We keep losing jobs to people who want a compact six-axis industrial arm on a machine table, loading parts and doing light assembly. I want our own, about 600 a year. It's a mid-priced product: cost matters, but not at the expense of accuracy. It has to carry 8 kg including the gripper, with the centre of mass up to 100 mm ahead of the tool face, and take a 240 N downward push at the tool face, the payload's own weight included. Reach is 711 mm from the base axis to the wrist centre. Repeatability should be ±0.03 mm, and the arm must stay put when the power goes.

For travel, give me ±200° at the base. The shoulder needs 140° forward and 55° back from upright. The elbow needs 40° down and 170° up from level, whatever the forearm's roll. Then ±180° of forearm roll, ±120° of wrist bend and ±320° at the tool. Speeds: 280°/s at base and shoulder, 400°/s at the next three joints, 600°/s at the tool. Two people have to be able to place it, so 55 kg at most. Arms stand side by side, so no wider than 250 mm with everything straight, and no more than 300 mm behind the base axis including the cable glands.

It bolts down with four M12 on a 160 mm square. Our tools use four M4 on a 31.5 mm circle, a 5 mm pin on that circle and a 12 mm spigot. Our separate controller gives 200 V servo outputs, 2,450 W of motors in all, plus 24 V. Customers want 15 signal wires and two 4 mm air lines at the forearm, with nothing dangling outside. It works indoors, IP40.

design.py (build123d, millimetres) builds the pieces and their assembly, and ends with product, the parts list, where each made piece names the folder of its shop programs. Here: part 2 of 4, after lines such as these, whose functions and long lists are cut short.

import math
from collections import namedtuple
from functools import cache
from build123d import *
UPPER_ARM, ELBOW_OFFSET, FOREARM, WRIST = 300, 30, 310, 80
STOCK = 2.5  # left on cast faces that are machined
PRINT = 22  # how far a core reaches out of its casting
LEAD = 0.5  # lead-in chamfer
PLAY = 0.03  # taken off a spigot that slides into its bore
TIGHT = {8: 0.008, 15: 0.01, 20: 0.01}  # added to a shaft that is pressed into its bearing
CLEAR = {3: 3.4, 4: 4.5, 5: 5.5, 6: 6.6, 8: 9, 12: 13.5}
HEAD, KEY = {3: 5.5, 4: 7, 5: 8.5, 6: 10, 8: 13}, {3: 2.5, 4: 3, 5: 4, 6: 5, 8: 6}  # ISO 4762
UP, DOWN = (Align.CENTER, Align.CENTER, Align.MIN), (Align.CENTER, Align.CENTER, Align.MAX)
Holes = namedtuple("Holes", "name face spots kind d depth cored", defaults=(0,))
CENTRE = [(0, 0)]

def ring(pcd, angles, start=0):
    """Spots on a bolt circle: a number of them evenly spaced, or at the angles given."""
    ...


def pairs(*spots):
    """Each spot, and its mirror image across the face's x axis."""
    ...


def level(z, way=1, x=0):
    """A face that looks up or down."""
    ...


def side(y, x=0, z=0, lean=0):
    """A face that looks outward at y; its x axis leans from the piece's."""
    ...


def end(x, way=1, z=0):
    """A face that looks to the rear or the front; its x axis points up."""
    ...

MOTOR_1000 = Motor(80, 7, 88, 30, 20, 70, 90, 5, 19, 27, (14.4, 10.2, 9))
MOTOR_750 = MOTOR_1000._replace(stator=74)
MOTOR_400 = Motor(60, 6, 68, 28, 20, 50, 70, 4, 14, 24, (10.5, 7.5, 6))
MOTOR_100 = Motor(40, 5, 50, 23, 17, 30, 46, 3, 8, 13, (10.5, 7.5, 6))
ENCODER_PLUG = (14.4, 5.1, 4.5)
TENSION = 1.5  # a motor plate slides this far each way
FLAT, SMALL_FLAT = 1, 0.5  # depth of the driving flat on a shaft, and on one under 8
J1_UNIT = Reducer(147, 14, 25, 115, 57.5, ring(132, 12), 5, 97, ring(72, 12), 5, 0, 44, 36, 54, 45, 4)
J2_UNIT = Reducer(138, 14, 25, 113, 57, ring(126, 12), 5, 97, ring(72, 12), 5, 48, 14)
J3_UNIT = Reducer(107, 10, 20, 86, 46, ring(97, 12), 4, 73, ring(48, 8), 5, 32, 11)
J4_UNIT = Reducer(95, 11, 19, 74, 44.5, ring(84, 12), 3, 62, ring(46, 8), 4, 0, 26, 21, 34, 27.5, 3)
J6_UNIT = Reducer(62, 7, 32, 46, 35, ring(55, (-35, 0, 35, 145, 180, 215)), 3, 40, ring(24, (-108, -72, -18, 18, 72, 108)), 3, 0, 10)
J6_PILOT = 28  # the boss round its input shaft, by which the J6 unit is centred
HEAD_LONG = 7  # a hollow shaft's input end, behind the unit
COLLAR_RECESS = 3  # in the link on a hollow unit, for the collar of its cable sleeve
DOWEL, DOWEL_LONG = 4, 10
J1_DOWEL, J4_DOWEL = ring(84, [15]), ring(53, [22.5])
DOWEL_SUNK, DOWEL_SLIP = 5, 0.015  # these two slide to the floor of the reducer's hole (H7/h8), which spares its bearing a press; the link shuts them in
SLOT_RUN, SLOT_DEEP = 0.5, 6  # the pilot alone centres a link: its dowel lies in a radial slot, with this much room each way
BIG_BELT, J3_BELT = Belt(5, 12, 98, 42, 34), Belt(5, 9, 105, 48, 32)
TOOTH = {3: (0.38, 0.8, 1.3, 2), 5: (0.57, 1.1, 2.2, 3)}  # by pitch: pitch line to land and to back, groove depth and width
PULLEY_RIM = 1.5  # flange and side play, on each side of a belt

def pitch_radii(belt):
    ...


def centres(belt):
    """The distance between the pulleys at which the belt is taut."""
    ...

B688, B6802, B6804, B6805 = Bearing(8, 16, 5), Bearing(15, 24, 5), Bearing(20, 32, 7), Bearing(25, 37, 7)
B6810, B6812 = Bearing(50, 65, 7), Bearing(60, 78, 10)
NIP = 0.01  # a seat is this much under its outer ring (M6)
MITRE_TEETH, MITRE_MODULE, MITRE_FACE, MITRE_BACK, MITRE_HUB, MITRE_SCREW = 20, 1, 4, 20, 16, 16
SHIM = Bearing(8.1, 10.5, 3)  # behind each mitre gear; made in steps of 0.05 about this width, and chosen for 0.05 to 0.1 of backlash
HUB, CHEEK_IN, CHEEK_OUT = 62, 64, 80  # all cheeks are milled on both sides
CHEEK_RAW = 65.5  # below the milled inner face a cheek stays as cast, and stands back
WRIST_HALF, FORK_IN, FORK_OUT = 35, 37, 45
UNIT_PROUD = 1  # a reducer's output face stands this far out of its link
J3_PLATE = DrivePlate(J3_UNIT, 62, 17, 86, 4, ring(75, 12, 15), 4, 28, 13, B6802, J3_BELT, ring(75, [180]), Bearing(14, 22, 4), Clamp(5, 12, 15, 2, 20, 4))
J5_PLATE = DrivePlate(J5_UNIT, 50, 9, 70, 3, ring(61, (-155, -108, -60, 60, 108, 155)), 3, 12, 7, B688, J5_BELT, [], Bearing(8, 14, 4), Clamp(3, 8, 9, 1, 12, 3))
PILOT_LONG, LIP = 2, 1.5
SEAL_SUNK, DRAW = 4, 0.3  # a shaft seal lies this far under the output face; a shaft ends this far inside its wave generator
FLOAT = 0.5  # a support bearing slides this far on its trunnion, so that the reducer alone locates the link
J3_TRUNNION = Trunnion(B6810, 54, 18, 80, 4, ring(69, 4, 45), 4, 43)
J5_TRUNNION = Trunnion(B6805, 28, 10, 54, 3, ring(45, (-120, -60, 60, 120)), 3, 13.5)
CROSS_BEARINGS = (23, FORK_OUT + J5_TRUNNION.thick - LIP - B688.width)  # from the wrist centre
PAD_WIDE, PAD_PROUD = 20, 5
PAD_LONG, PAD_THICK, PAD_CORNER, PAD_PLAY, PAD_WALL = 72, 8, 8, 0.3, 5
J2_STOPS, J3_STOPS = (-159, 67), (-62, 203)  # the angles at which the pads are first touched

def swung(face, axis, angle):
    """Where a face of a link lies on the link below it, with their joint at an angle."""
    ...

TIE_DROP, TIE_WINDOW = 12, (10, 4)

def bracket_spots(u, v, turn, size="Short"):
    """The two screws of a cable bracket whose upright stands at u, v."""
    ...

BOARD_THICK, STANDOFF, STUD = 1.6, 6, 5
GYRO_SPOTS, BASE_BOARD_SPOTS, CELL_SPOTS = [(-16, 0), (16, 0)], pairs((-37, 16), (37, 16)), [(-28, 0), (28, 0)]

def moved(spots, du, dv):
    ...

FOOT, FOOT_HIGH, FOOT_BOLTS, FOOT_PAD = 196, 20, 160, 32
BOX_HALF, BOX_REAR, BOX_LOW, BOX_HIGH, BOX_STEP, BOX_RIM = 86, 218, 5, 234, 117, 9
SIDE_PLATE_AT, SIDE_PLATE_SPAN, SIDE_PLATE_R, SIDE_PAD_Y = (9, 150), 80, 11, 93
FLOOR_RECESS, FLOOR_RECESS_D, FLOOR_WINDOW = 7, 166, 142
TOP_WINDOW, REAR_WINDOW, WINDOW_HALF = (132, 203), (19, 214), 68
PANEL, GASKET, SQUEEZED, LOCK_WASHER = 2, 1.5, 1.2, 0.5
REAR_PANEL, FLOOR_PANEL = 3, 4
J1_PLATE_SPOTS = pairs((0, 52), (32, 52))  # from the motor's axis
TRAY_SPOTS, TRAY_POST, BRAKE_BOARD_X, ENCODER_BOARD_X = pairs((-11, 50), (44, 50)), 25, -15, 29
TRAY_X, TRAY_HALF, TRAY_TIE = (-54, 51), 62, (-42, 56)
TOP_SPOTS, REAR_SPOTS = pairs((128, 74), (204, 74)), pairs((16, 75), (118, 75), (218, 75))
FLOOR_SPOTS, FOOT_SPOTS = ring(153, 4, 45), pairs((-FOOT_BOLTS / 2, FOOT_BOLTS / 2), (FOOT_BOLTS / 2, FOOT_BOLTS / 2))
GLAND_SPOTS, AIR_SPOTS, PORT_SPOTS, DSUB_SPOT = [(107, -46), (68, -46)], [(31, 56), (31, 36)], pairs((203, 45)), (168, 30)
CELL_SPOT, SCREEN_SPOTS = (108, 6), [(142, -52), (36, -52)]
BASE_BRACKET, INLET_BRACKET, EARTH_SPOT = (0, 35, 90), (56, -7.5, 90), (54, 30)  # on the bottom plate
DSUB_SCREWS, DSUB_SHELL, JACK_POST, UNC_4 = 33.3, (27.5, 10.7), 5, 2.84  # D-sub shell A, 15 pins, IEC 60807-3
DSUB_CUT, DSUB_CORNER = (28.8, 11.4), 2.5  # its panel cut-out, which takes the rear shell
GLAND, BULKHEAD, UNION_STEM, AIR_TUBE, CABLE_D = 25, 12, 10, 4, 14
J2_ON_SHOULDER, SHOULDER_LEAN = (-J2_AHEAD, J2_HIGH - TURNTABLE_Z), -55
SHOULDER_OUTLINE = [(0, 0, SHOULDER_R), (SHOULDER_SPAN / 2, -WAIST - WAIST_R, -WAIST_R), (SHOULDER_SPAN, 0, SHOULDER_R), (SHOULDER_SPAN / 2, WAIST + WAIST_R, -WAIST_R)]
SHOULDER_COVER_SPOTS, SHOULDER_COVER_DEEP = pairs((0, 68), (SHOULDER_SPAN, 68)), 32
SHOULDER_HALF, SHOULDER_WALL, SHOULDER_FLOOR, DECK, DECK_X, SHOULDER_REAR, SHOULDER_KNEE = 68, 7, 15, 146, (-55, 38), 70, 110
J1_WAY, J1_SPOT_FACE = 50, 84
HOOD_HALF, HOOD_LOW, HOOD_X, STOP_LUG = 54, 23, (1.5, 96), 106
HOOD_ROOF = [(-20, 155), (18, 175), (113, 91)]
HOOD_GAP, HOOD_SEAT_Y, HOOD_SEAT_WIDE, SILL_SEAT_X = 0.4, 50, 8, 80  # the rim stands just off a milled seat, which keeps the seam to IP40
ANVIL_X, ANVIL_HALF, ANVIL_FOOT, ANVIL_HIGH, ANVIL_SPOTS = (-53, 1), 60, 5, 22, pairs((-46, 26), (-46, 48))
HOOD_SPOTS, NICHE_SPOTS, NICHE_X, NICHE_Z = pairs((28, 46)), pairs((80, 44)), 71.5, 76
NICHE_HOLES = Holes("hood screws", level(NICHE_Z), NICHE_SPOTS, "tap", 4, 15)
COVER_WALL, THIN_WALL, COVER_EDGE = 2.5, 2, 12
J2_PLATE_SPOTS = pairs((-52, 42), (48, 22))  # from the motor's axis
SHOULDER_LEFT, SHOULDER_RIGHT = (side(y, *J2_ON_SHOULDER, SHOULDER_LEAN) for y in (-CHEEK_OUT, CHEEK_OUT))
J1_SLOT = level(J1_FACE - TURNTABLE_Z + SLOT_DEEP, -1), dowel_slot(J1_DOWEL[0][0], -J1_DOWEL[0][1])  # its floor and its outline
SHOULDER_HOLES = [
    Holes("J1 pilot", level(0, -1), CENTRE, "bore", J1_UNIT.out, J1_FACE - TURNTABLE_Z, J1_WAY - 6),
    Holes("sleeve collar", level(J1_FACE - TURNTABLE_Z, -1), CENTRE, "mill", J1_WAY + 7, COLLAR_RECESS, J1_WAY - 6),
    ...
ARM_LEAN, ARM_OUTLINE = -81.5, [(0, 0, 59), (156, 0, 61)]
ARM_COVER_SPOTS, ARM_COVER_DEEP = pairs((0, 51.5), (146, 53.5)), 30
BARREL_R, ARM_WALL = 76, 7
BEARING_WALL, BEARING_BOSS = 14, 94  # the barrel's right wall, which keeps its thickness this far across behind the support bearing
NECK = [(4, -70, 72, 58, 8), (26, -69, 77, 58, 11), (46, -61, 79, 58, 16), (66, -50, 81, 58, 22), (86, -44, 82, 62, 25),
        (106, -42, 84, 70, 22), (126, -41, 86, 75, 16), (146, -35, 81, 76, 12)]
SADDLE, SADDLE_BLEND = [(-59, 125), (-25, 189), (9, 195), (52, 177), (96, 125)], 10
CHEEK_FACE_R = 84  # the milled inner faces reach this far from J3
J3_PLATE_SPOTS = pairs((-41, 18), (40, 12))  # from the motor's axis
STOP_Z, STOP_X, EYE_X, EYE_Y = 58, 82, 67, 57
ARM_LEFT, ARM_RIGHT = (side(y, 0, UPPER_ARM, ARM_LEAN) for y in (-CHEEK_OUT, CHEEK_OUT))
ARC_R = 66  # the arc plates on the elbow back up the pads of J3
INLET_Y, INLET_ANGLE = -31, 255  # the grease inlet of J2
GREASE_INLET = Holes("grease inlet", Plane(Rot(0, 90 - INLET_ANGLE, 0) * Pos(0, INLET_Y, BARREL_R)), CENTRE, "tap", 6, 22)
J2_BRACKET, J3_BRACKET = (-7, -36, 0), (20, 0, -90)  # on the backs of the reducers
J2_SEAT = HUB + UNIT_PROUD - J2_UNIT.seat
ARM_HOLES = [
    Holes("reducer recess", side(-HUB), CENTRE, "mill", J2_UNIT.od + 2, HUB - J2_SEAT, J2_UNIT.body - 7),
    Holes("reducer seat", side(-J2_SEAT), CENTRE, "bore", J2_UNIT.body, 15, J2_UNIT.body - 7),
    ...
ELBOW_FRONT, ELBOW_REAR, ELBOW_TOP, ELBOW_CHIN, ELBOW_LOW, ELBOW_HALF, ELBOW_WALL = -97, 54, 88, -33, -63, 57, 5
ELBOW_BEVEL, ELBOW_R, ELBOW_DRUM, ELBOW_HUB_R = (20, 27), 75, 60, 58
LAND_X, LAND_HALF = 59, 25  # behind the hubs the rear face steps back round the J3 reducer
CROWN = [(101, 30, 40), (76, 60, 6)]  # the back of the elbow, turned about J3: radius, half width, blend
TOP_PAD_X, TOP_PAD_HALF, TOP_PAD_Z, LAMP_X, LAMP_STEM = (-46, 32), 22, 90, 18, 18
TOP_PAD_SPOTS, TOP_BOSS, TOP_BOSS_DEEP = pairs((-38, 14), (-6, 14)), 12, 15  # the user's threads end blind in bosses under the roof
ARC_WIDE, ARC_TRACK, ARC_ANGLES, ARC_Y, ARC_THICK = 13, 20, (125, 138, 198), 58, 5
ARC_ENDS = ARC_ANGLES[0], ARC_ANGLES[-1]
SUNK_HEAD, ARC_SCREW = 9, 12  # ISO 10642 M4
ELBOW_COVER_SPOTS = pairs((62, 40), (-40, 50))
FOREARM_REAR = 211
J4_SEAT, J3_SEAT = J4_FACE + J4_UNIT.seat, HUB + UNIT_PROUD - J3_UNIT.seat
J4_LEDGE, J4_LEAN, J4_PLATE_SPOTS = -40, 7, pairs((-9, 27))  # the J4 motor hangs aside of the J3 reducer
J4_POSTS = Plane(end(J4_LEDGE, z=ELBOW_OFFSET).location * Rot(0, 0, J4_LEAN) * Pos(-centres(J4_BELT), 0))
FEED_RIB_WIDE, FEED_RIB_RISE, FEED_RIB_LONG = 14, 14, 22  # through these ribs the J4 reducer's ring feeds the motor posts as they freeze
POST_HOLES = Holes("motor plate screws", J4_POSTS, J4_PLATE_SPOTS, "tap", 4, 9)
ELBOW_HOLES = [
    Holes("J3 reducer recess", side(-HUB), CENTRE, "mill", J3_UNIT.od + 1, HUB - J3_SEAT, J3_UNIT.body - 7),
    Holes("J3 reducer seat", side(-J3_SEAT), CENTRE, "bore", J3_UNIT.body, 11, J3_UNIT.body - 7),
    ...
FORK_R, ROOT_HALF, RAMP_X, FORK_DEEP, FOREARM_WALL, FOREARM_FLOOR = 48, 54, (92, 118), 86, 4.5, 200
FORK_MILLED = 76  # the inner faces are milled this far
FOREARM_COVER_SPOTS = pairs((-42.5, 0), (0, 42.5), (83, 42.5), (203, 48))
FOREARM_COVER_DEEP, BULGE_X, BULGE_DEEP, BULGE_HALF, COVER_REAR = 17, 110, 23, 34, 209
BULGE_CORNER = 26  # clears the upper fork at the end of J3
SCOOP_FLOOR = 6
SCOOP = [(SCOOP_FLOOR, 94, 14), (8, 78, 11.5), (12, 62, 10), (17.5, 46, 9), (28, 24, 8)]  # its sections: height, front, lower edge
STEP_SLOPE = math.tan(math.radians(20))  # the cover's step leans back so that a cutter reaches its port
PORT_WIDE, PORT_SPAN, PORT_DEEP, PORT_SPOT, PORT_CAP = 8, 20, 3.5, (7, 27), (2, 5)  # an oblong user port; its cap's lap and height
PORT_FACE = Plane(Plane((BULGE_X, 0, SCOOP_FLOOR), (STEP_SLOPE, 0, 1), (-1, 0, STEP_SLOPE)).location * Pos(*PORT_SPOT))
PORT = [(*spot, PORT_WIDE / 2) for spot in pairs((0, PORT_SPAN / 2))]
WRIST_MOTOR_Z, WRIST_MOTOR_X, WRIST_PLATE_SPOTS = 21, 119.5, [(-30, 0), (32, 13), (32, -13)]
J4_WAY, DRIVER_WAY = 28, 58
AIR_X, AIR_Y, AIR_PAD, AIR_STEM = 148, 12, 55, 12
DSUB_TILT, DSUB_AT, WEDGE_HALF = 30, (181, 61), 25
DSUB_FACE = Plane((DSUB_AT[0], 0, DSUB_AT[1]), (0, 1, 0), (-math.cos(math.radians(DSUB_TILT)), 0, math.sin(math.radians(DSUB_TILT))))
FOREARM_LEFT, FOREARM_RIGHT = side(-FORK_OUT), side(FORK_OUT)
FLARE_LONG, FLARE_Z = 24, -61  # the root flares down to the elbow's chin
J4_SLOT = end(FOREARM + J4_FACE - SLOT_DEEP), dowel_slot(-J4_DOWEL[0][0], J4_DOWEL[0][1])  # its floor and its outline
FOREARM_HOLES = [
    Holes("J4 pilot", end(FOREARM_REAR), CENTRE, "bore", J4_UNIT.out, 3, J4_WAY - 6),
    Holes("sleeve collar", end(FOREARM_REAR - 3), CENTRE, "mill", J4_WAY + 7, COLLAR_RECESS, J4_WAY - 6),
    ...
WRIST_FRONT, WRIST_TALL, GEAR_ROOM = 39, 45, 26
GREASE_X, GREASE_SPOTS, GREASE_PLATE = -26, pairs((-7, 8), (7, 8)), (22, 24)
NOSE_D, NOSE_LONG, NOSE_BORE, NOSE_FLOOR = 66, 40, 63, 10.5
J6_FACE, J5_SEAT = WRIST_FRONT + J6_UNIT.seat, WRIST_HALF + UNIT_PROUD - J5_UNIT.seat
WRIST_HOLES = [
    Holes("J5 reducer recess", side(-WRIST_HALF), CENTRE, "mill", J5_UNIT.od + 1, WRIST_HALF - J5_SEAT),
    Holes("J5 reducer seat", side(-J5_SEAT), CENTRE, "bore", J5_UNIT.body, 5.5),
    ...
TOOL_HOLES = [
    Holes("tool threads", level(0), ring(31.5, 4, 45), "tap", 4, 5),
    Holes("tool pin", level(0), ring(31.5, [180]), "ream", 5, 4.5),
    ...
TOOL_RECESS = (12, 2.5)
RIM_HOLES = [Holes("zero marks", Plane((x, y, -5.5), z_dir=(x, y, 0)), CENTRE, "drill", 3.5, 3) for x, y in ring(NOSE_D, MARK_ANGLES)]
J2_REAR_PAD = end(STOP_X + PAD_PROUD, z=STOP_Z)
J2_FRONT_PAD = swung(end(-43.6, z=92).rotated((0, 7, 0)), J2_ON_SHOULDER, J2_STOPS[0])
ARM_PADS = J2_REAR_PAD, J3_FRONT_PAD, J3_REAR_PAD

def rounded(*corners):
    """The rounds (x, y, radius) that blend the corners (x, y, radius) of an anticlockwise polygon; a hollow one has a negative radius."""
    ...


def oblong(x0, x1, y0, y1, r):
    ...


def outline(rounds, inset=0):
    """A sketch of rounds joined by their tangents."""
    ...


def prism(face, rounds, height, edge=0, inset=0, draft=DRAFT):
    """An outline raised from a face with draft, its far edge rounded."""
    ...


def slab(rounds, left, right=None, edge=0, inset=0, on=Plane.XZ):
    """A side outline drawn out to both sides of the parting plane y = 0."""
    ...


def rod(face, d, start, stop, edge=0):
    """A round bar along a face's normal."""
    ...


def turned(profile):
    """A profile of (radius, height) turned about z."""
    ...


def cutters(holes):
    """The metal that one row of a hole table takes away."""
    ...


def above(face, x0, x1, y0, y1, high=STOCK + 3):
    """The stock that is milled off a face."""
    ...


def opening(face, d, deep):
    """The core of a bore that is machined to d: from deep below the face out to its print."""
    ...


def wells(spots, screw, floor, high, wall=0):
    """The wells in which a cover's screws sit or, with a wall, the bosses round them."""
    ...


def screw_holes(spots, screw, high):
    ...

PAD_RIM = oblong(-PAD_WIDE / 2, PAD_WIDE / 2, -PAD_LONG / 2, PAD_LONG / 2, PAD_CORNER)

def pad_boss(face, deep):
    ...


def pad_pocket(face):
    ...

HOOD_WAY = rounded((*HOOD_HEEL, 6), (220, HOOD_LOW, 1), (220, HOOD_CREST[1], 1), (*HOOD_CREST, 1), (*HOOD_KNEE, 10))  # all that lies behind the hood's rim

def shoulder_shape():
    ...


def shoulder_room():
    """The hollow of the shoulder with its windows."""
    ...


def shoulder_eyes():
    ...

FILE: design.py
def make_shoulder():
    with BuildPart() as part:
        add(shoulder_shape())
        add([shoulder_room(), *shoulder_eyes()], mode=Mode.SUBTRACT)
        split(bisect_by=level(0))
        add(rod(level(SHOULDER_FLOOR), J1_SPOT_FACE, 0, 6), mode=Mode.SUBTRACT)
        add([above(level(NICHE_Z), NICHE_X, HOOD_X[1], -HOOD_HALF, HOOD_HALF), *cutters(NICHE_HOLES)], mode=Mode.SUBTRACT)
        add([above(level(DECK), -FOOT, FOOT, -CHEEK_IN, CHEEK_IN, high=FOOT), pad_pocket(J2_FRONT_PAD)], mode=Mode.SUBTRACT)
        for face in (SHOULDER_LEFT, SHOULDER_RIGHT):
            add(prism(face, SHOULDER_OUTLINE, 5, inset=-1, draft=0), mode=Mode.SUBTRACT)
        seat = prism(side(-HOOD_SEAT_Y), HOOD_WAY, HOOD_SEAT_WIDE, inset=-HOOD_GAP, draft=0)
        add([seat, seat.mirror(Plane.XZ), above(level(HOOD_LOW - HOOD_GAP), SILL_SEAT_X, FOOT, -FOOT, FOOT)], mode=Mode.SUBTRACT)
        add(prism(*J1_SLOT, SLOT_DEEP, draft=0), mode=Mode.SUBTRACT)
        for holes in SHOULDER_HOLES:
            add(cutters(holes), mode=Mode.SUBTRACT)
    return part.part


def anvil_face():
    """Where the face of J2's rear pad lies at the stop, from the deck; its x axis runs up the slope."""
    return swung(end(STOP_X + PAD_PROUD, -1, STOP_Z), (J2_ON_SHOULDER[0], J2_ON_SHOULDER[1] - DECK), J2_STOPS[1])


ANVIL_TOE = (ANVIL_FOOT - anvil_face().origin.Z) / anvil_face().x_dir.Z  # where the slope runs out on the foot
ANVIL_RIM = oblong(*ANVIL_X, -ANVIL_HALF, ANVIL_HALF, 3)
ANVIL_HOLES = [Holes("screws", level(ANVIL_FOOT), ANVIL_SPOTS, "drill", CLEAR[5], ANVIL_FOOT + 1)]


def make_stop_anvil():
    """It bridges the deck's opening from cheek to cheek."""
    with BuildPart() as part:
        extrude(outline(ANVIL_RIM), amount=ANVIL_HIGH, dir=(0, 0, 1))
        split(bisect_by=anvil_face(), keep=Keep.BOTTOM)
        extrude(outline(ANVIL_RIM), amount=ANVIL_FOOT, dir=(0, 0, 1))
        add(cutters(ANVIL_HOLES[0]), mode=Mode.SUBTRACT)
    return part.part


def neck(inset=0):
    """The waist of the upper arm, which flares from the barrel into the fork."""
    with BuildPart() as part:
        for z, front, rear, half, r in NECK:
            lean = half * math.tan(math.radians(2))
            with BuildSketch(Plane.XY.offset(z)):
                add(outline(rounded((front + lean, -half, r), (rear - lean, -half, r), (rear, 0, 60), (rear - lean, half, r), (front + lean, half, r), (front, 0, 60)), inset))
        loft()
    return part.part


def crotch():
    """The gap of the upper fork as cast: a saddle that blends into both cheeks, which have stock round J3."""
    (front, _), (rear, _), top = SADDLE[0], SADDLE[-1], 2 * UPPER_ARM
    with BuildPart() as part:
        with BuildSketch(Plane.XZ):
            add(outline(rounded((*SADDLE[0], 12), *((*corner, 4) for corner in SADDLE[1:-1]), (*SADDLE[-1], 12), (rear + UPPER_ARM, top, 12), (front - UPPER_ARM, top, 12))))
        extrude(amount=CHEEK_RAW, both=True)
        fillet(part.edges().filter_by(Axis.Y, reverse=True), SADDLE_BLEND)
        for y in (-1, 1):
            add(prism(side(y * (CHEEK_IN - STOCK), 0, UPPER_ARM), [(0, 0, CHEEK_FACE_R - 5)], 5, draft=-45), mode=Mode.SUBTRACT)
    return part.part


@cache
def arm_shape():
    with BuildPart() as part:
        add(slab(ARM_OUTLINE, CHEEK_OUT + STOCK, inset=-1.7, on=ARM_LEFT))
        add(neck())
        add(slab([(0, 0, BARREL_R + 0.5)], HUB + STOCK))
        add(crotch(), mode=Mode.SUBTRACT)
        add(slab([(EYE_X, STOP_Z, 10)], EYE_Y + 2, edge=1.5))  # boss for the lifting eyes; screws plug their threads
        add(pad_boss(J2_REAR_PAD, 9))
    return part.part


@cache
def arm_room():
    """The hollow of the upper arm with its windows."""
    u, half = centres(J3_BELT), MOTOR_400.frame / 2
    with BuildPart() as part:
        add(slab([(0, 0, BARREL_R - ARM_WALL)], J2_SEAT - 14, HUB - BEARING_WALL, edge=3))
        with BuildPart():
            add(slab(rounded((-58, 20, 12), (69, 20, 12), (76, 138, 22), (50, 169, 22), (10, 186, 22), (-20, 180, 20), (-31, 159, 22), (-35, 80, 60)), 51, edge=17))
            add(rod(side(14 - J2_SEAT), 2 * BARREL_R + 1, 0, 60), mode=Mode.SUBTRACT)
            add(rod(side(HUB), BEARING_BOSS, -BEARING_WALL, 0), mode=Mode.SUBTRACT)
            add(rod(side(-1, EYE_X, STOP_Z), 27, -70, -38), mode=Mode.SUBTRACT)
            add(rod(side(-1, EYE_X, STOP_Z), 26, 36, 70), mode=Mode.SUBTRACT)
        add(opening(side(-J2_SEAT), J2_UNIT.body, 20))
        add(opening(side(-HUB), J2_UNIT.od + 2, HUB - J2_SEAT - STOCK))
        add(opening(side(HUB), B6812.od - 5, 20))
        for deep, corner in ((12, 9), (60, 26)):  # motor window: for the flange with its screws, and for the frame
            add(prism(ARM_LEFT.offset(-deep), oblong(u - half - 5, u + half + 4, -half - 4, half + 4, corner), deep + PRINT))
        add(prism(ARM_RIGHT.offset(-50), oblong(u - half - 4, u + half + 8, -half - 4, half + 4, 26), 50 + PRINT))  # cable window
    return part.part


@cache
def arm_eyes():
    return [opening(ARM_LEFT, J3_PLATE.spigot, 20), opening(ARM_RIGHT, J3_TRUNNION.spigot, 20)]


def make_upper_arm():
    with BuildPart() as part:
        add(arm_shape())
        add([arm_room(), *arm_eyes()], mode=Mode.SUBTRACT)
        for face, y in ((ARM_LEFT, -HUB), (ARM_RIGHT, HUB)):
            split(bisect_by=face, keep=Keep.BOTTOM)
            add(rod(side(y), 2 * BARREL_R + 2, 0, 5), mode=Mode.SUBTRACT)
        add([rod(side(CHEEK_IN, 0, UPPER_ARM), 2 * CHEEK_FACE_R, -2 * CHEEK_IN, 0), *(pad_pocket(face) for face in ARM_PADS)], mode=Mode.SUBTRACT)
        for holes in ARM_HOLES + [GREASE_INLET]:
            add(cutters(holes), mode=Mode.SUBTRACT)
    return part.part


def elbow_section():
    """The elbow seen from behind, as (height, across): bevelled above, with draft from the parting."""
    (dy, dz), lean = ELBOW_BEVEL, 1
    return rounded((ELBOW_LOW + lean, -ELBOW_HALF, 14), (ELBOW_TOP - dz, -ELBOW_HALF, 12), (ELBOW_TOP - lean, dy - ELBOW_HALF, 12), (ELBOW_TOP, 0, 60),
                   (ELBOW_TOP - lean, ELBOW_HALF - dy, 12), (ELBOW_TOP - dz, ELBOW_HALF, 12), (ELBOW_LOW + lean, ELBOW_HALF, 14), (ELBOW_LOW - 0.3, 0, 60))


def elbow_crown(inset=0):
    """All that lies within the elbow's rounded back."""
    (r1, y1, b1), (r2, y2, b2) = CROWN
    with BuildSketch() as half:
        add(outline(rounded((-20, -y2 - 9, 6), (r2 - 7.5, -y2 - 9, b2), (r1, -y1, b1), (r1, y1, b1), (r2 - 7.5, y2 + 9, b2), (-20, y2 + 9, 6)), inset))
        split(bisect_by=Plane.YZ)
    with BuildPart() as part:
        revolve(half.sketch.rotate(Axis.Y, -90), axis=Axis.Y, revolution_arc=180)
        Box(150, 200, 300, align=(Align.MAX, Align.CENTER, Align.CENTER))
    return part.part


def elbow_trunk(front, rear, inset=0):
    with BuildPart() as part:
        add(prism(end(front), elbow_section(), rear - front, inset=inset, draft=0))
        add(elbow_crown(inset), mode=Mode.INTERSECT)
        chin, (dy, dz) = ELBOW_CHIN + inset, ELBOW_BEVEL
        with BuildSketch(end(-30)):  # bevelled chin under the J4 reducer
            edge = [(chin + 1, ELBOW_HALF - dy - inset / 2), (chin + 1 + 2 * dz, ELBOW_HALF + dy - inset / 2), (-100, ELBOW_HALF + dy)]
            Polygon((chin, 0), *edge, *((u, -v) for u, v in edge[::-1]), align=None)
        extrude(amount=-100, mode=Mode.SUBTRACT)
        with BuildPart():  # drum round J3; the upper bevels run through it
            add(slab([(0, 0, ELBOW_R + 0.5 - inset)], ELBOW_HALF - inset - 1 if inset else ELBOW_DRUM, edge=3 if inset else 1.5))
            for y in (-1, 1):
                split(bisect_by=Plane((0, y * ELBOW_HALF, ELBOW_TOP - dz), z_dir=(0, y * (dz - 1), dy)).offset(-inset - 0.5), keep=Keep.BOTTOM)
        split(bisect_by=end(rear), keep=Keep.BOTTOM)
    return part.part


@cache
def elbow_shape():
    with BuildPart() as part:
        add(elbow_trunk(ELBOW_FRONT - 10, ELBOW_REAR + 10))
        add(slab(oblong(*TOP_PAD_X, ELBOW_TOP - 8, TOP_PAD_Z + 2, 3), TOP_PAD_HALF, edge=2))
        add(slab(oblong(ELBOW_FRONT - STOCK - 1, ELBOW_REAR + STOCK + 1, -120, 120, 5), 80), mode=Mode.INTERSECT)
        add(slab([(0, 0, ELBOW_HUB_R + 1)], HUB + STOCK))
        add(slab(oblong(ELBOW_REAR - 6, LAND_X + STOCK + 1, -LAND_HALF - STOCK - 1, LAND_HALF + STOCK + 1, 3), ELBOW_DRUM))
    return part.part


@cache
def elbow_room():
    """The hollow of the elbow with its windows."""
    nose = end(0, -1, ELBOW_OFFSET)
    with BuildPart() as part:
        add(elbow_trunk(J4_SEAT + 9, ELBOW_REAR - 8, ELBOW_WALL))
        add(rod(side(10 - J3_SEAT), J3_UNIT.od + 11, 0, 40, edge=3), mode=Mode.SUBTRACT)  # seat of the J3 reducer
        for u, v in J4_PLATE_SPOTS:  # posts for the motor plate, each on a rib from the front wall
            root = Plane(J4_POSTS.location * Pos(u, v, -35))
            add(rod(root, 12, 0, 37), mode=Mode.SUBTRACT)
            add(prism(root, [(rise, 0, FEED_RIB_WIDE / 2) for rise in (0, FEED_RIB_RISE)], FEED_RIB_LONG, edge=3), mode=Mode.SUBTRACT)
        add([prism(level(TOP_PAD_Z, -1), [(*spot, TOP_BOSS / 2)], TOP_BOSS_DEEP, edge=3) for spot in TOP_PAD_SPOTS], mode=Mode.SUBTRACT)
        add(opening(side(-J3_SEAT), J3_UNIT.body, 15))
        add(opening(side(-HUB), J3_UNIT.od + 1, HUB - J3_SEAT - STOCK))
        add(opening(side(HUB), B6810.od - 4, 15))
        add(rod(nose, J4_UNIT.body - 2 * STOCK, 70, -ELBOW_FRONT))
        add(rod(nose, J4_UNIT.od + 2 - 2 * STOCK, STOCK - J4_SEAT, PRINT - ELBOW_FRONT, edge=2))
        add(prism(end(ELBOW_REAR - 12), rounded((-53, -44, 12), (-8, -44, 6), (0, -36, 6), (56, -36, 8), (70, -22, 8), (71, 0, 60), (70, 22, 8), (59, 32, 8), (-53, 32, 10), (-54, 0, 60)), 12 + PRINT, draft=0))
    return part.part


def arc_band():
    """The outline of an arc plate."""
    with BuildSketch() as sketch:
        with BuildLine(mode=Mode.PRIVATE) as middle:
            CenterArc((0, 0), ARC_R, ARC_ENDS[0], ARC_ENDS[1] - ARC_ENDS[0])
        SlotArc(middle.line.edge(), ARC_WIDE)
    return sketch.sketch


def make_elbow():
    with BuildPart() as part:
        add(elbow_shape())
        add(elbow_room(), mode=Mode.SUBTRACT)
        for face in (end(ELBOW_FRONT, -1), end(LAND_X), side(-HUB), side(HUB), level(TOP_PAD_Z)):
            split(bisect_by=face, keep=Keep.BOTTOM)
        add([above(end(ELBOW_REAR), *span, -CHEEK_OUT, CHEEK_OUT, high=10) for span in ((LAND_HALF, 120), (-120, -LAND_HALF))], mode=Mode.SUBTRACT)
        add(cutters(POST_HOLES), mode=Mode.SUBTRACT)
        with BuildSketch(side(-ARC_Y), side(ARC_Y)):  # seats of the arc plates, and tracks of the stop pins
            Circle(ELBOW_HUB_R + ARC_TRACK)
            Circle(ELBOW_HUB_R, mode=Mode.SUBTRACT)
        extrude(amount=5, mode=Mode.SUBTRACT)
        for holes in ELBOW_HOLES:
            add(cutters(holes), mode=Mode.SUBTRACT)
    return part.part


def forearm_outline(rear, corner):
    """The forearm from the side: a round nose, and a ramp up to its root."""
    a, b = RAMP_X
    return [(0, 0, FORK_R), *rounded((0, -FORK_R, 1), (a, -FORK_R, 40), (b, -ROOT_HALF, 40), (rear, -ROOT_HALF, corner), (rear, ROOT_HALF, corner),
                                     (b, ROOT_HALF, 40), (a, FORK_R, 40), (0, FORK_R, 1))[1:-1]]


@cache
def forearm_shape():
    x, z = DSUB_AT
    slope = math.tan(math.radians(DSUB_TILT))
    with BuildPart() as part:
        add(slab(forearm_outline(FOREARM_REAR + STOCK, 4), FORK_OUT + STOCK, inset=-1))
        add(prism(level(-70), oblong(-80, FORK_DEEP, STOCK - FORK_IN, FORK_IN - STOCK, 3), 140, draft=0), mode=Mode.SUBTRACT)
        add(slab(rounded((x - 2 - 14 * slope, z - 14, 3), (FOREARM_REAR + 1, z - 14, 3), (FOREARM_REAR + 1, ROOT_HALF + 4, 3), (x - 2 + 9.5 * slope, z + 9.5, 3)), WEDGE_HALF, edge=2))  # socket wedge
        add(slab(oblong(AIR_X - 7, AIR_X + 7, ROOT_HALF - 4, AIR_PAD + 1.5, 2.5), AIR_Y + 7, edge=1.5))
        toe, heel = FOREARM_REAR - FLARE_LONG, FOREARM_REAR + STOCK - 0.5
        add(slab(rounded((toe, 2 - ROOT_HALF, 2), (heel, FLARE_Z - 1, 2), (heel, 8 - ROOT_HALF, 2), (toe, 8 - ROOT_HALF, 2)), WEDGE_HALF, edge=1))  # flare
    return part.part

@cache
def forearm_room():
    """The hollow of the forearm with its windows."""
    inner, front = ROOT_HALF + 1 - FOREARM_WALL, FORK_DEEP + 7
    with BuildPart() as part:
        add(slab(rounded((front, -inner + 5.5, 5), (RAMP_X[1], -inner, 30), (FOREARM_FLOOR + 2, -inner, 5), (FOREARM_FLOOR + 2, inner, 5), (RAMP_X[1], inner, 30), (front, inner - 5.5, 5)), FORK_IN + 1, edge=3))
        add(slab(oblong(FOREARM_FLOOR - 2, FOREARM_REAR, -30, 30, 3), 29), mode=Mode.SUBTRACT)  # pad under the J4 screws
        add(slab(rounded((178, 40, 3), (201, 40, 3), (201, 57, 3), (189, 62, 3)), 13))  # under the socket
        add(rod(end(0), J4_WAY - 2 * STOCK, FOREARM_FLOOR - 10, FOREARM_REAR + PRINT))
        add(rod(end(0), DRIVER_WAY, FORK_DEEP - 5, front + 5))
        for face in (FOREARM_LEFT, FOREARM_RIGHT):
            add(prism(face.offset(-12), oblong(WRIST_MOTOR_X - 23.5, WRIST_MOTOR_X + 25, -42.5, 42.5, 4), 12 + PRINT))  # motor window
            add(prism(face.offset(-12), oblong(159, FOREARM_FLOOR + 1, -38, 38 if face is FOREARM_LEFT else 10, 5), 12 + PRINT))  # hand hole
    return part.part


@cache
def forearm_eyes():
    return [opening(FOREARM_LEFT, J5_PLATE.spigot, 12), opening(FOREARM_RIGHT, J5_TRUNNION.spigot, 12)]


def make_forearm():
    with BuildPart() as part:
        add(forearm_shape())
        add([forearm_room(), *forearm_eyes()], mode=Mode.SUBTRACT)
        for face in (FOREARM_LEFT, FOREARM_RIGHT, end(FOREARM_REAR)):
            split(bisect_by=face, keep=Keep.BOTTOM)
        add(above(end(FORK_MILLED, -1), -ROOT_HALF, ROOT_HALF, -FORK_IN, FORK_IN, high=FOREARM), mode=Mode.SUBTRACT)
        add(above(end(FOREARM_FLOOR, -1), -31, 31, -30, 30), mode=Mode.SUBTRACT)
        add(above(DSUB_FACE, -30, 30, -14, 6.5), mode=Mode.SUBTRACT)
        with BuildSketch(DSUB_FACE):
            RectangleRounded(*DSUB_CUT, DSUB_CORNER)
        extrude(amount=-10, mode=Mode.SUBTRACT)
        add(prism(*J4_SLOT, SLOT_DEEP, draft=0), mode=Mode.SUBTRACT)
        for holes in FOREARM_HOLES:
            add(cutters(holes), mode=Mode.SUBTRACT)
    return part.part


WRIST_OUTLINE = [(2 - WRIST_FRONT, 2 - WRIST_TALL, 2), (0, 0, WRIST_TALL), (2 - WRIST_FRONT, WRIST_TALL - 2, 2)]


def make_wrist_housing():
    with BuildPart() as part:
        with BuildSketch(Plane.XZ):
            add(outline(WRIST_OUTLINE))
        extrude(amount=WRIST_HALF, both=True)
        for holes in WRIST_HOLES:
            add(cutters(holes), mode=Mode.SUBTRACT)
    return part.part


# ================================================================ moulded covers: each is its form less the same form one wall smaller
def side_cover_form(rounds, spots, deep, wall=0):
    with BuildPart() as part:
        add(prism(Plane.XY, rounds, deep - wall, COVER_EDGE - wall, wall))
        add(wells(spots, 4, COVER_WALL, deep + 1, wall * 0.8), mode=Mode.SUBTRACT)
    return part.part


def shoulder_cover_form(wall=0):
    return side_cover_form(SHOULDER_OUTLINE, SHOULDER_COVER_SPOTS, SHOULDER_COVER_DEEP, wall)


def arm_cover_form(wall=0):
    return side_cover_form(ARM_OUTLINE, ARM_COVER_SPOTS, ARM_COVER_DEEP, wall)


def forearm_cover_form(wall=0):
    with BuildPart() as part:
        add(prism(Plane.XY, forearm_outline(COVER_REAR, 8), FOREARM_COVER_DEEP - wall, 5 - wall, wall))
        with BuildPart():  # raised panel over the motors, bevelled all round
            for z, grow in ((FOREARM_COVER_DEEP - 1, 1), (BULGE_DEEP, 0)):
                with BuildSketch(Plane.XY.offset(z - wall)):
                    front, rear, half = BULGE_X + 4 - 8 * grow, COVER_REAR - 12 + 7 * grow, BULGE_HALF + 14 * grow
                    add(outline(rounded((front, -half, 5), (rear, -half, BULGE_CORNER), (rear, half, BULGE_CORNER), (front, half, 5)), wall * 0.4))
            loft(ruled=True)
        with BuildPart(mode=Mode.SUBTRACT):  # scoop in front of the user port
            for z, front, edge in SCOOP:
                step = BULGE_X + (z - SCOOP_FLOOR) * STEP_SLOPE
                with BuildSketch(Plane.XY.offset(z - wall)):
                    add(outline(rounded((front + wall * 0.8, edge, 10), (step, edge, 2), (step, 80, 2), (front + wall * 0.8, 80, 2)), -wall))
            loft()
        add(wells(FOREARM_COVER_SPOTS, 3, THIN_WALL, BULGE_DEEP + 1, wall * 0.8), mode=Mode.SUBTRACT)
    return part.part


def elbow_cover_seat(wide=200):
    """What lies under the elbow cover's rim, which steps over the land behind the hubs."""
    step = [(LAND_HALF + 0.7, 0), (LAND_HALF + 0.3, LAND_X - ELBOW_REAR + 0.3)]
    with BuildPart() as part:
        with BuildSketch(Plane.XZ):
            Polygon((-wide, 0), (-wide, -wide), (wide, -wide), (wide, 0), *step, *((-u, z) for u, z in step[::-1]), align=None)
        extrude(amount=wide, both=True)
    return part.part


def elbow_cover_form(wall=0):
    with BuildPart() as part:
        add(prism(Plane.XY, elbow_section(), CROWN[0][0] - ELBOW_REAR + 2, inset=wall))
        add(elbow_crown(wall).moved(end(ELBOW_REAR).location.inverse()), mode=Mode.INTERSECT)
        add(wells(ELBOW_COVER_SPOTS, 3, THIN_WALL, 60, wall * 0.8), mode=Mode.SUBTRACT)
        add(elbow_cover_seat(), mode=Mode.SUBTRACT)
    return part.part


def hood_seat(wide=200):
    """What lies under the hood's rim, which steps down from the deck over the shoulder's back; from the deck."""
    with BuildPart() as part:
        with BuildSketch(Plane.XZ):
            Rectangle(2 * wide, wide, align=(Align.CENTER, Align.MAX))
            with Locations((0, -DECK)):
                add(outline(HOOD_WAY), mode=Mode.SUBTRACT)
        extrude(amount=wide, both=True)
    return part.part


def hood_form(wall=0):
    roof = [(x, z - DECK) for x, z in HOOD_ROOF]
    front, rear, half = HOOD_X[0] - 2.5, HOOD_X[1] + 1, HOOD_HALF + 2
    with BuildPart() as part:
        add(prism(level(HOOD_LOW - DECK - 1), rounded((front, -half, 11), (rear, -half, 20), (rear, half, 20), (front, half, 11)), 180, inset=wall))
        with BuildSketch(Plane.XZ):
            add(outline(rounded((roof[0][0], -DECK, 5), (roof[-1][0], -DECK, 5), *((x, z, r) for (x, z), r in zip(roof[::-1], (5, 20, 5)))), wall))
        extrude(amount=2 * HOOD_HALF, both=True, mode=Mode.INTERSECT)
        fillet(part.edges(Select.NEW), 6 - wall)
        add(wells(HOOD_SPOTS, 4, COVER_WALL, 40, wall * 0.8), mode=Mode.SUBTRACT)
        for x, y in NICHE_SPOTS:
            add(prism(level(NICHE_Z - DECK + COVER_WALL - wall), [(x, y, 4.5), (x + 4, 1.5 * y, 7)], 60, inset=-0.8 * wall, draft=-0.7), mode=Mode.SUBTRACT)
        add(hood_seat(), mode=Mode.SUBTRACT)
    return part.part


def cover(form, wall, spots, screw):
    with BuildPart() as part:
        add(form())
        add(form(wall), mode=Mode.SUBTRACT)
        add(screw_holes(spots, screw, wall), mode=Mode.SUBTRACT)
    return part.part


def make_shoulder_cover():
    return cover(shoulder_cover_form, COVER_WALL, SHOULDER_COVER_SPOTS, 4)


def make_arm_cover():
    return cover(arm_cover_form, COVER_WALL, ARM_COVER_SPOTS, 4)


def make_forearm_cover():
    with BuildPart() as part:
        add(cover(forearm_cover_form, THIN_WALL, FOREARM_COVER_SPOTS, 3))
        add(prism(PORT_FACE.offset(-PORT_DEEP), PORT, PORT_DEEP + 1, draft=0), mode=Mode.SUBTRACT)
    return part.part


def make_elbow_cover():
    return cover(elbow_cover_form, THIN_WALL, ELBOW_COVER_SPOTS, 3)


def hood_holes():
    return screw_holes(HOOD_SPOTS, 4, COVER_WALL) + [hole.moved(Pos(0, 0, NICHE_Z - DECK)) for hole in screw_holes(NICHE_SPOTS, 4, COVER_WALL)]


def make_shoulder_hood():
    with BuildPart() as part:
        add(hood_form())
        add([hood_form(COVER_WALL), *hood_holes()], mode=Mode.SUBTRACT)
    return part.part


def belt_height(motor, belt):
    """From a motor's flange to the middle of its belt."""
    return motor.reach - belt.width / 2 - PULLEY_RIM


def bearing_lip(bearing):
    """The diameter of a shoulder that touches the outer ring only."""
    return bearing.od - (bearing.od - bearing.bore) / 3


def drive_plate_lines(plate):
    """From the reducer's output face: the outside up to the flange's rim, the outside from the nose, and the bore."""
    pilot, spigot, rim, seat = (plate.unit.recess - PLAY) / 2, (plate.spigot - PLAY) / 2, plate.flange / 2, (plate.bearing.od - NIP) / 2
    top, hub = plate.long + plate.thick, seat + 5
    inner = [(pilot - LEAD, -PILOT_LONG), (pilot, LEAD - PILOT_LONG), (pilot, 0), (spigot - LEAD, 0), (spigot, LEAD), (spigot, plate.long), (rim, plate.long), (rim, top - LEAD)]
    outer = [(hub - LEAD, plate.nose), (hub, plate.nose - LEAD), (hub, top)] * (plate.nose > top) + [(rim - LEAD, top), (rim, top - LEAD)]
    lip = bearing_lip(plate.bearing) / 2
    return inner, outer, [(seat + LEAD, -PILOT_LONG), (seat, LEAD - PILOT_LONG), (seat, plate.nose - LIP), (lip, plate.nose - LIP), (lip, plate.nose)]


def drive_plate_holes(plate):
    top, screw = level(plate.long + plate.thick), plate.unit.out_screw
    return [Holes("reducer screws", top, plate.unit.out_spots, "drill", CLEAR[screw], plate.long + plate.thick + 1),
            Holes("their heads", top, plate.unit.out_spots, "spot", HEAD[screw] + 1, plate.long + plate.thick - plate.grip),
            Holes("cheek screws", top, plate.spots, "drill", CLEAR[plate.screw], plate.thick + 1),
            *[Holes("dowel", top, plate.dowel, "ream", DOWEL, plate.thick + 1)] * len(plate.dowel)]


def lathe_piece(lines, table=()):
    first, second, bore = lines
    with BuildPart() as part:
        add(turned(first + second[-2::-1] + bore[::-1]))
        for holes in table:
            add(cutters(holes), mode=Mode.SUBTRACT)
    return part.part


def make_drive_plate(plate):
    return lathe_piece(drive_plate_lines(plate), drive_plate_holes(plate))


def trunnion_lines(trunnion):
    """From the cheek's face: the outside up to the flange's rim, the rim's chamfer, and the bore."""
    journal, spigot, rim, bore, top = (trunnion.bearing.bore - 0.01) / 2, (trunnion.spigot - PLAY) / 2, trunnion.flange / 2, trunnion.bore / 2, trunnion.thick
    tip, step = -trunnion.long - trunnion.bearing.width, FLOAT - trunnion.long
    if trunnion is J5_TRUNNION:  # it carries the cross shaft's bearings
        tip, seat = CROSS_BEARINGS[0] - FORK_OUT, (B688.od - NIP) / 2
        inside = [(seat + LEAD, tip), (seat, tip + LEAD), (seat, top - LIP), (bore, top - LIP), (bore, top)]
    else:  # its mouths are eased for the harness
        inside = [(bore + 1.5, tip), (bore, tip + 1.5), (bore, top - 3), (bore + 3, top)]
    outside = [(journal - LEAD, tip), (journal, tip + LEAD), (journal, step), (spigot - LEAD, step), (spigot, step + LEAD), (spigot, 0), (rim, 0), (rim, top - LEAD)]
    return outside, [(rim - LEAD, top), (rim, top - LEAD)], inside


def trunnion_holes(trunnion):
    return [Holes("cheek screws", level(trunnion.thick), trunnion.spots, "drill", CLEAR[trunnion.screw], trunnion.thick + 1)]


def make_trunnion(trunnion):
    return lathe_piece(trunnion_lines(trunnion), trunnion_holes(trunnion))


def input_steps(plate, motor):
    """An input shaft as (diameter, from, to): the wave generator's seat, the seal's land, which is its shoulder, two bearing seats with a collar between, and the pulley's seat."""
    b, (low, high) = plate.bearing, wave_span(plate.unit)
    marks = [low + DRAW, high, -PILOT_LONG - 1, b.width - PILOT_LONG, plate.nose - LIP - b.width, plate.nose + 1, plate.long + motor.reach]
    return list(zip((plate.unit.shaft - 0.01, plate.seal.bore - 0.02, b.bore + TIGHT[b.bore], b.bore + 2.5, b.bore + TIGHT[b.bore], motor.shaft - 0.02), marks, marks[1:]))


def end_thread(plate):
    return Holes("end thread", level(wave_span(plate.unit)[0] + DRAW, -1), CENTRE, "tap", plate.clamp.screw, plate.clamp.long)


def cross_steps():
    marks = [8, MITRE_BACK + 2, CROSS_BEARINGS[0] + B688.width, CROSS_BEARINGS[1], FORK_OUT + J5_TRUNNION.thick + 1, FORK_OUT + MOTOR_100.reach]
    return list(zip((B688.bore - 0.02, B688.bore + TIGHT[B688.bore], B688.bore + 2.5, B688.bore + TIGHT[B688.bore], B688.bore - 0.02), marks, marks[1:]))


def shaft_lines(steps):
    """A stepped shaft's outline from each end up to its collar; seals and bearings go on over a lead-in."""
    collar = steps.index(max(steps))
    halves = []
    for way, part in ((1, steps[:collar + 1]), (-1, [(d, b, a) for d, a, b in steps[:collar - 1:-1]])):
        points, below = [], 0
        for d, start, stop in part:
            r, lead = d / 2, LEAD * (d < steps[collar][0])
            points += [(r - lead / 2, start)] * (r - lead / 2 > below + lead) + [(r, start + way * lead)] * bool(lead) + [(r, stop)]
            below = r
        halves.append(points)
    return halves[0], halves[1][:-1], [(0, steps[0][1]), (0, steps[-1][2])]


def flat_at(d):
    """From a shaft's axis to its driving flat."""
    return round(d) / 2 - (FLAT if round(d) >= 8 else SMALL_FLAT)


def shaft_flats(steps):
    """The driving flats on both ends: distance from the axis, from, to."""
    (inner, a, b), (outer, c, e) = steps[0], steps[-1]
    return [(flat_at(inner), a - 1, b - 1), (flat_at(outer), c + 1, e + 1)]


def make_shaft(steps, *table):
    with BuildPart() as part:
        add(lathe_piece(shaft_lines(steps), table))
        for x, start, stop in shaft_flats(steps):
            add(above(end(x), start, stop, -10, 10), mode=Mode.SUBTRACT)
    return part.part


def make_gear_shim():
    return make_washer(*SHIM)


def grooves(belt, teeth):
    """The round-bottomed grooves of a timing pulley."""
    land, _, deep, wide = TOOTH[belt.pitch]
    with BuildSketch() as sketch:
        with PolarLocations(teeth * belt.pitch / math.tau - land - deep + wide, teeth):
            SlotOverall(2 * wide, wide)
    return sketch.sketch


def hollow_pulley_lines(unit, belt, long):
    """From the end of the hollow shaft: the flange, the toothed rim, and the bore with its pilot."""
    tip, pilot, bore = pitch_radii(belt)[0] - TOOTH[belt.pitch][0], unit.head / 2, unit.bore / 2
    rim, root = round(tip + belt.pitch), long - belt.width - 2
    return ([(rim - LEAD, -PILOT_LONG), (rim, LEAD - PILOT_LONG), (rim, root)], [(tip - 0.3, long), (tip, long - 0.3), (tip, root), (rim, root)],
            [(pilot + LEAD, -PILOT_LONG), (pilot, LEAD - PILOT_LONG), (pilot, 0), (bore, 0), (bore, long)])


def hollow_pulley_holes(unit, belt, long):
    return [Holes("screws", level(long), ring(unit.head_pcd, 6), "drill", CLEAR[unit.head_screw], long + 1)]


def make_hollow_pulley(unit, belt, long):
    with BuildPart() as part:
        add(lathe_piece(hollow_pulley_lines(unit, belt, long), hollow_pulley_holes(unit, belt, long)))
        with BuildSketch(level(long)):
            add(grooves(belt, belt.driven))
        extrude(amount=-belt.width - 2, mode=Mode.SUBTRACT)
    return part.part


def sleeve_lines(unit, way, grip, long):
    """A liner for a hollow shaft, from the link's floor. Its collar is shut in between the link and the reducer."""
    tube, seat, collar = unit.bore / 2 - 0.75, way / 2 + 0.045, way / 2 + 3
    bore, low, high = tube - 1.5, 0.2 - grip, COLLAR_RECESS - grip
    return ([(tube - 0.3, -long), (tube, 0.3 - long), (tube, low), (collar, low), (collar, high - LEAD)],
            [(seat - LEAD, 2), (seat, 1), (seat, high), (collar - LEAD, high), (collar, high - LEAD)], [(bore, -long), (bore, -2), (bore + 4, 2)])


def make_sleeve(unit, way, grip, long):
    return lathe_piece(sleeve_lines(unit, way, grip, long))


def tool_flange_lines():
    """From the tool face: the outside, the cup over the reducer with its pilot, and the tool's recess."""
    r, cup, pilot, (recess, deep) = NOSE_D / 2, NOSE_BORE / 2, J6_UNIT.out / 2, TOOL_RECESS
    inside = [(cup + 0.3, -NOSE_LONG), (cup, 0.3 - NOSE_LONG), (cup, -NOSE_FLOOR), (pilot + LEAD, -NOSE_FLOOR), (pilot, LEAD - NOSE_FLOOR), (pilot, J6_FACE - WRIST), (0, J6_FACE - WRIST)]
    return [(r - 0.3, -NOSE_LONG), (r, 0.3 - NOSE_LONG), (r, -1.5)], [(r - 1.5, 0), (r, -1.5)], inside + [(0, -deep), (recess / 2, -deep), (recess / 2, -LEAD), (recess / 2 + LEAD, 0)]


def make_tool_flange():
    return lathe_piece(tool_flange_lines(), TOOL_HOLES + RIM_HOLES)


# ================================================================ sheet pieces
Flat = namedtuple("Flat", "thick rim windows holes", defaults=((), ()))  # holes: drilled after cutting


def eyes(spots, d):
    return [[(*spot, d / 2)] for spot in spots]


def motor_plate(motor, thick, rim, spots, screw, posts=()):
    """A plate that takes a motor's pilot and screws, with slots to tighten the belt."""
    slots = [[(u + way * TENSION, v, CLEAR[screw] / 2) for way in (-1, 1)] for u, v in spots]
    return Flat(thick, rim, slots + eyes(CENTRE, motor.pilot + 0.3), [Holes("motor screws", level(thick), ring(motor.pcd, 4, 45), "tap", motor.screw, thick + 2),
                                                                      *[Holes("tray posts", level(thick), posts, "tap", 4, thick + 2)] * bool(posts)])


J1_MOTOR_PLATE = motor_plate(MOTOR_1000, 5, rounded((-42, -42, 4), (-15, -64, 4), (50, -64, 10), (50, 64, 10), (-15, 64, 4), (-42, 42, 4)), J1_PLATE_SPOTS, 5, TRAY_SPOTS)
J2_MOTOR_PLATE = motor_plate(MOTOR_750, 5, rounded((-63, -51, 6), (38, -51, 6), (58, -30, 6), (58, 30, 6), (38, 51, 6), (-63, 51, 6)), J2_PLATE_SPOTS, 5)
J3_MOTOR_PLATE = motor_plate(MOTOR_400, 4, rounded((-50, -39, 5), (31, -39, 5), (48, -17, 5), (48, 17, 5), (31, 39, 5), (-50, 39, 5)), J3_PLATE_SPOTS, 4)
J4_MOTOR_PLATE = motor_plate(MOTOR_100, 3, rounded((-21, -22, 2), (-16, -33, 2), (-2, -33, 2), (5, -20, 2), (21, -20, 2), (21, 20, 2), (5, 20, 2), (-2, 33, 2), (-16, 33, 2), (-21, 22, 2)), J4_PLATE_SPOTS, 4)
WRIST_MOTOR_PLATE = motor_plate(MOTOR_100, 3, rounded((-37, -6, 2), (-22, -20.5, 2), (39, -20.5, 2), (39, 20.5, 2), (-22, 20.5, 2), (-37, 6, 2)), WRIST_PLATE_SPOTS, 3)
REAR_RIM, TOP_RIM = oblong(BOX_LOW + 3, BOX_HIGH - 8, -83, 83, 5), oblong(BOX_STEP + 4, BOX_REAR - 5, -82, 82, 5)
CONNECTOR_PLATE = Flat(REAR_PANEL, REAR_RIM, [*eyes(REAR_SPOTS, CLEAR[4]), *eyes(GLAND_SPOTS, GLAND + 0.4), *eyes(AIR_SPOTS + PORT_SPOTS, BULKHEAD + 0.3),
                                         oblong(*(c + way * size / 2 for c, size in zip(DSUB_SPOT, DSUB_CUT) for way in (-1, 1)), DSUB_CORNER)],
                       [Holes("socket and board screws", level(REAR_PANEL), moved(ring(DSUB_SCREWS, 2), *DSUB_SPOT) + moved(CELL_SPOTS, *CELL_SPOT), "tap", 3, REAR_PANEL + 2),
                        Holes("screen screws", level(REAR_PANEL), SCREEN_SPOTS, "tap", 4, REAR_PANEL + 2)])
CONNECTOR_GASKET = Flat(GASKET, REAR_RIM, [*eyes(REAR_SPOTS, CLEAR[4]), oblong(*REAR_WINDOW, -WINDOW_HALF, WINDOW_HALF, 6)])
TOP_PLATE = Flat(PANEL, TOP_RIM, eyes(TOP_SPOTS, CLEAR[4]))
TOP_GASKET = Flat(GASKET, TOP_RIM, [*eyes(TOP_SPOTS, CLEAR[4]), oblong(*TOP_WINDOW, -WINDOW_HALF, WINDOW_HALF, 6)])
BOTTOM_PLATE = Flat(FLOOR_PANEL, [(0, 0, FLOOR_RECESS_D / 2 - 0.3)], eyes(FLOOR_SPOTS, CLEAR[4]),
                    [Holes("bracket screws", level(FLOOR_PANEL), bracket_spots(*BASE_BRACKET, "Tall") + bracket_spots(*INLET_BRACKET), "tap", 3, FLOOR_PANEL + 2),
                     Holes("earth screw", level(FLOOR_PANEL), [EARTH_SPOT], "tap", 4, FLOOR_PANEL + 2)])
# A driver reaches the motor plate's screws through the tray; the slots near its edges take cable ties
BOARD_TRAY = Flat(PANEL, oblong(*TRAY_X, -TRAY_HALF, TRAY_HALF, 6),
                  [*eyes(TRAY_SPOTS, CLEAR[4]), *eyes(J1_PLATE_SPOTS, 11), *([(u + way * 3, v, 2) for way in (-1, 1)] for u, v in pairs((TRAY_TIE[0], 2 * TRAY_TIE[1] - TRAY_HALF)))],
                  [Holes("board screws", level(PANEL), [(x + v, u) for x in (BRAKE_BOARD_X, ENCODER_BOARD_X) for u, v in BASE_BOARD_SPOTS], "tap", 3, PANEL + 2)])
SIDE_PLATE = Flat(PANEL, [(*spot, SIDE_PLATE_R) for spot in ring(SIDE_PLATE_SPAN, 2)], eyes(ring(SIDE_PLATE_SPAN, 2), CLEAR[8]))
GREASE_LID = Flat(1.5, oblong(*(way * size / 2 for size in GREASE_PLATE for way in (-1, 1)), 3), eyes(GREASE_SPOTS, CLEAR[3]))
GREASE_GASKET = GREASE_LID._replace(thick=GASKET)
STOP_PAD = Flat(PAD_THICK, PAD_RIM)


def make_flat(flat):
    with BuildPart() as part:
        with BuildSketch():
            add(outline(flat.rim))
            for window in flat.windows:
                add(outline(window), mode=Mode.SUBTRACT)
        extrude(amount=flat.thick)
        for holes in flat.holes:
            add(cutters(holes), mode=Mode.SUBTRACT)
    return part.part


def arc_holes(y):
    """y: -1 for the left plate, 1 for the right one, which is countersunk from its other face."""
    return Holes("screws", level(ARC_THICK * (y < 0), -y), ring(2 * ARC_R, [-y * a for a in ARC_ANGLES]), "drill", CLEAR[4], ARC_THICK + 2)


def make_arc_plate(holes):
    with BuildPart() as part:
        with BuildSketch():
            add(arc_band())
        extrude(amount=ARC_THICK)
        with Locations(holes.face), Locations(holes.spots):
            CounterSinkHole(holes.d / 2, SUNK_HEAD / 2, counter_sink_angle=90)
    return part.part


def make_bracket(high, t, wide, foot, spots):
    """An angle with a window for a cable tie in its upright."""
    with BuildPart() as part:
        with BuildSketch(Plane.XZ) as section:
            Polygon((-foot, 0), (0, 0), (0, high), (-t, high), (-t, t), (-foot, t), align=None)
            fillet(section.vertices().sort_by_distance((0, 0, 0))[0], 2 * t)
            fillet(section.vertices().sort_by_distance((-t, t, 0))[0], t)
        extrude(amount=wide / 2, both=True)
        add(screw_holes(spots, 3, t), mode=Mode.SUBTRACT)
        with Locations((0, 0, high - TIE_DROP)):
            Box(4 * t, *TIE_WINDOW, mode=Mode.SUBTRACT)
    return part.part


def make_board(size, spots):
    with BuildPart() as part:
        Box(*size, BOARD_THICK, align=UP)
        with Locations(spots):
            Hole(1.6)
    return part.part


# ================================================================ bought units
def motor_outline(motor):
    """A motor's square frame, its corners cut back past the flange screws."""
    half, corner = motor.frame / 2, (motor.pcd - HEAD[motor.screw] - 1) / math.sqrt(2) - motor.frame / 2
    return rounded(*((*tuple((Rot(0, 0, turn) * Pos(half, way * corner)).position)[:2], 3) for turn in (0, 90, 180, 270) for way in (-1, 1)))


def make_motor_case(motor):
    with BuildPart() as part:
        add(prism(level(-motor.stator), motor_outline(motor), motor.stator, draft=0))
        with BuildSketch():
            RectangleRounded(motor.frame, motor.frame, motor.frame / 12)
            with Locations(ring(motor.pcd, 4, 45)):
                Circle(CLEAR[motor.screw] / 2, mode=Mode.SUBTRACT)
        extrude(amount=-motor.flange)
        Cylinder(motor.pilot / 2, 2.5, align=UP)
        add(rod(Plane.XY, motor.frame / 2 + 1, 7.9 - motor.stator, -7.9), mode=Mode.SUBTRACT)
        Hole(motor.shaft / 2 + 0.05)
    return part.part


def make_motor_rotor(motor):
    with BuildPart() as part:
        add(rod(Plane.XY, motor.shaft, -motor.stator - motor.brake - 3, motor.reach))
        chamfer(part.edges().sort_by(Axis.Z)[-1], LEAD)
        add(rod(Plane.XY, motor.frame / 2, 8 - motor.stator, -8))  # magnets
        add(rod(level(-motor.stator - motor.brake / 2), 0.7 * motor.frame, -1.5, 1.5))  # brake disc
        add(above(end(motor.shaft / 2 - FLAT), 4, motor.reach, -10, 10), mode=Mode.SUBTRACT)
    return part.part


def make_motor_brake(motor):
    with BuildPart() as part:
        add(prism(level(-motor.stator - motor.brake), motor_outline(motor), motor.brake, inset=0.5, draft=0))
        add(rod(level(-motor.stator - motor.brake / 2), 0.7 * motor.frame + 2, -1.8, 1.8), mode=Mode.SUBTRACT)
        add(rod(Plane.XY, motor.shaft + 1, -motor.stator - motor.brake, 0), mode=Mode.SUBTRACT)
    return part.part


def motor_sockets(motor):
    """The mouths of the power socket and the encoder socket: in the tail, but in the side of the J1 motor, which stands on end."""
    tail = -motor.stator - motor.brake - motor.encoder
    if motor is MOTOR_1000:
        return [Plane((1 - motor.frame / 2, y, tail + motor.encoder / 2), (0, 1, 0), (-1, 0, 0)) for y in (8, -8)]
    return [Plane((motor.frame / 8, way * motor.frame / 5, tail), (1, 0, 0), (0, 0, -1)) for way in (1, -1)]


def make_motor_encoder(motor):
    with BuildPart() as part:
        add(prism(level(-motor.stator - motor.brake, -1), motor_outline(motor), motor.encoder, edge=1, inset=1, draft=0))
        add(rod(Plane.XY, motor.shaft + 1, -motor.stator - motor.brake - 4, 0), mode=Mode.SUBTRACT)
        for mouth, size in zip(motor_sockets(motor), (motor.plug, ENCODER_PLUG)):
            with Locations(mouth):
                Box(*size, align=DOWN, mode=Mode.SUBTRACT)
    return part.part


def wave_span(unit):
    """Where the wave generator lies in its reducer."""
    low = round(unit.length / 5) + 1 - unit.length
    return low, low + round(unit.length / 3.5)


def unit_back_holes(unit):
    """The threads for a cable bracket in the back of a reducer."""
    bracket = J2_BRACKET if unit is J2_UNIT else J3_BRACKET if unit is J3_UNIT else None
    return [Holes("", level(-unit.length, -1), bracket_spots(*bracket), "drill", 3, 6)] if bracket else []


def unit_out_holes(unit):
    return [Holes("", Plane.XY, unit.out_spots, "drill", unit.out_screw, unit.out_screw + 5)]


def unit_head_holes(unit):
    return [Holes("", level(-unit.length - HEAD_LONG, -1), ring(unit.head_pcd, 6), "drill", unit.head_screw, HEAD_LONG)] if unit.head else []


def make_reducer_housing(unit, clamp=None):
    """Circular spline, outer ring of the crossed-roller bearing, and back cover."""
    body, inside, floor = unit.body / 2, unit.out / 2 + 0.05, wave_span(unit)[0] - 0.1
    hole, tail = clamp.cap / 2 if clamp else unit.shaft / 2 + 0.05, J6_PILOT / 2 if unit is J6_UNIT else body
    with BuildPart() as part:
        add(turned([(hole, -unit.length), (tail - LEAD, -unit.length), (tail, LEAD - unit.length), (tail, -unit.seat), (unit.od / 2, -unit.seat), (unit.od / 2, -unit.top),
                    (body, -unit.top), (body, -4), (inside, -4), (inside, floor), (hole, floor)]))
        add(rod(Plane.XY, unit.out + 3.1, -9.05, -5.95), mode=Mode.SUBTRACT)  # race
        if unit is J2_UNIT:  # grease port
            add(rod(Plane((0, 0, -HUB - UNIT_PROUD - INLET_Y), z_dir=ring(2, [INLET_ANGLE])[0]), 3, 0, body), mode=Mode.SUBTRACT)
        for holes in [Holes("", level(-unit.top), unit.spots, "drill", CLEAR[unit.screw], unit.seat - unit.top), *unit_back_holes(unit)]:
            add(cutters(holes), mode=Mode.SUBTRACT)
    return part.part

def make_reducer_output(unit, seal=None):
    """Flexspline, with the inner ring and rollers of the output bearing."""
    r, (low, high) = unit.out / 2, wave_span(unit)
    hole = unit.shaft / 2 + 0.05 if unit.bore else seal.od / 2 - 1.5 if seal else 0
    with BuildPart() as part:
        add(turned([(r - 1, low + 0.5), (r, low + 0.5), (r, -LEAD), (r - LEAD, 0), (hole, 0), (hole, high + 0.1), (r - 1, high + 0.1)]))
        add(turned([(r, -9), (r + 1.5, -9), (r + 1.5, -6), (r, -6)]))
        if seal:  # the floor of the recess shuts the drive plate's bearings in
            Cylinder(unit.recess / 2, PILOT_LONG + 0.1, align=DOWN, mode=Mode.SUBTRACT)
            Cylinder(seal.od / 2, SEAL_SUNK + seal.width, align=DOWN, mode=Mode.SUBTRACT)
        dowel = J1_DOWEL if unit is J1_UNIT else J4_DOWEL if unit is J4_UNIT else []
        for holes in unit_out_holes(unit) + [Holes("", Plane.XY, dowel, "drill", DOWEL, DOWEL_SUNK)] * len(dowel):
            add(cutters(holes), mode=Mode.SUBTRACT)
    return part.part
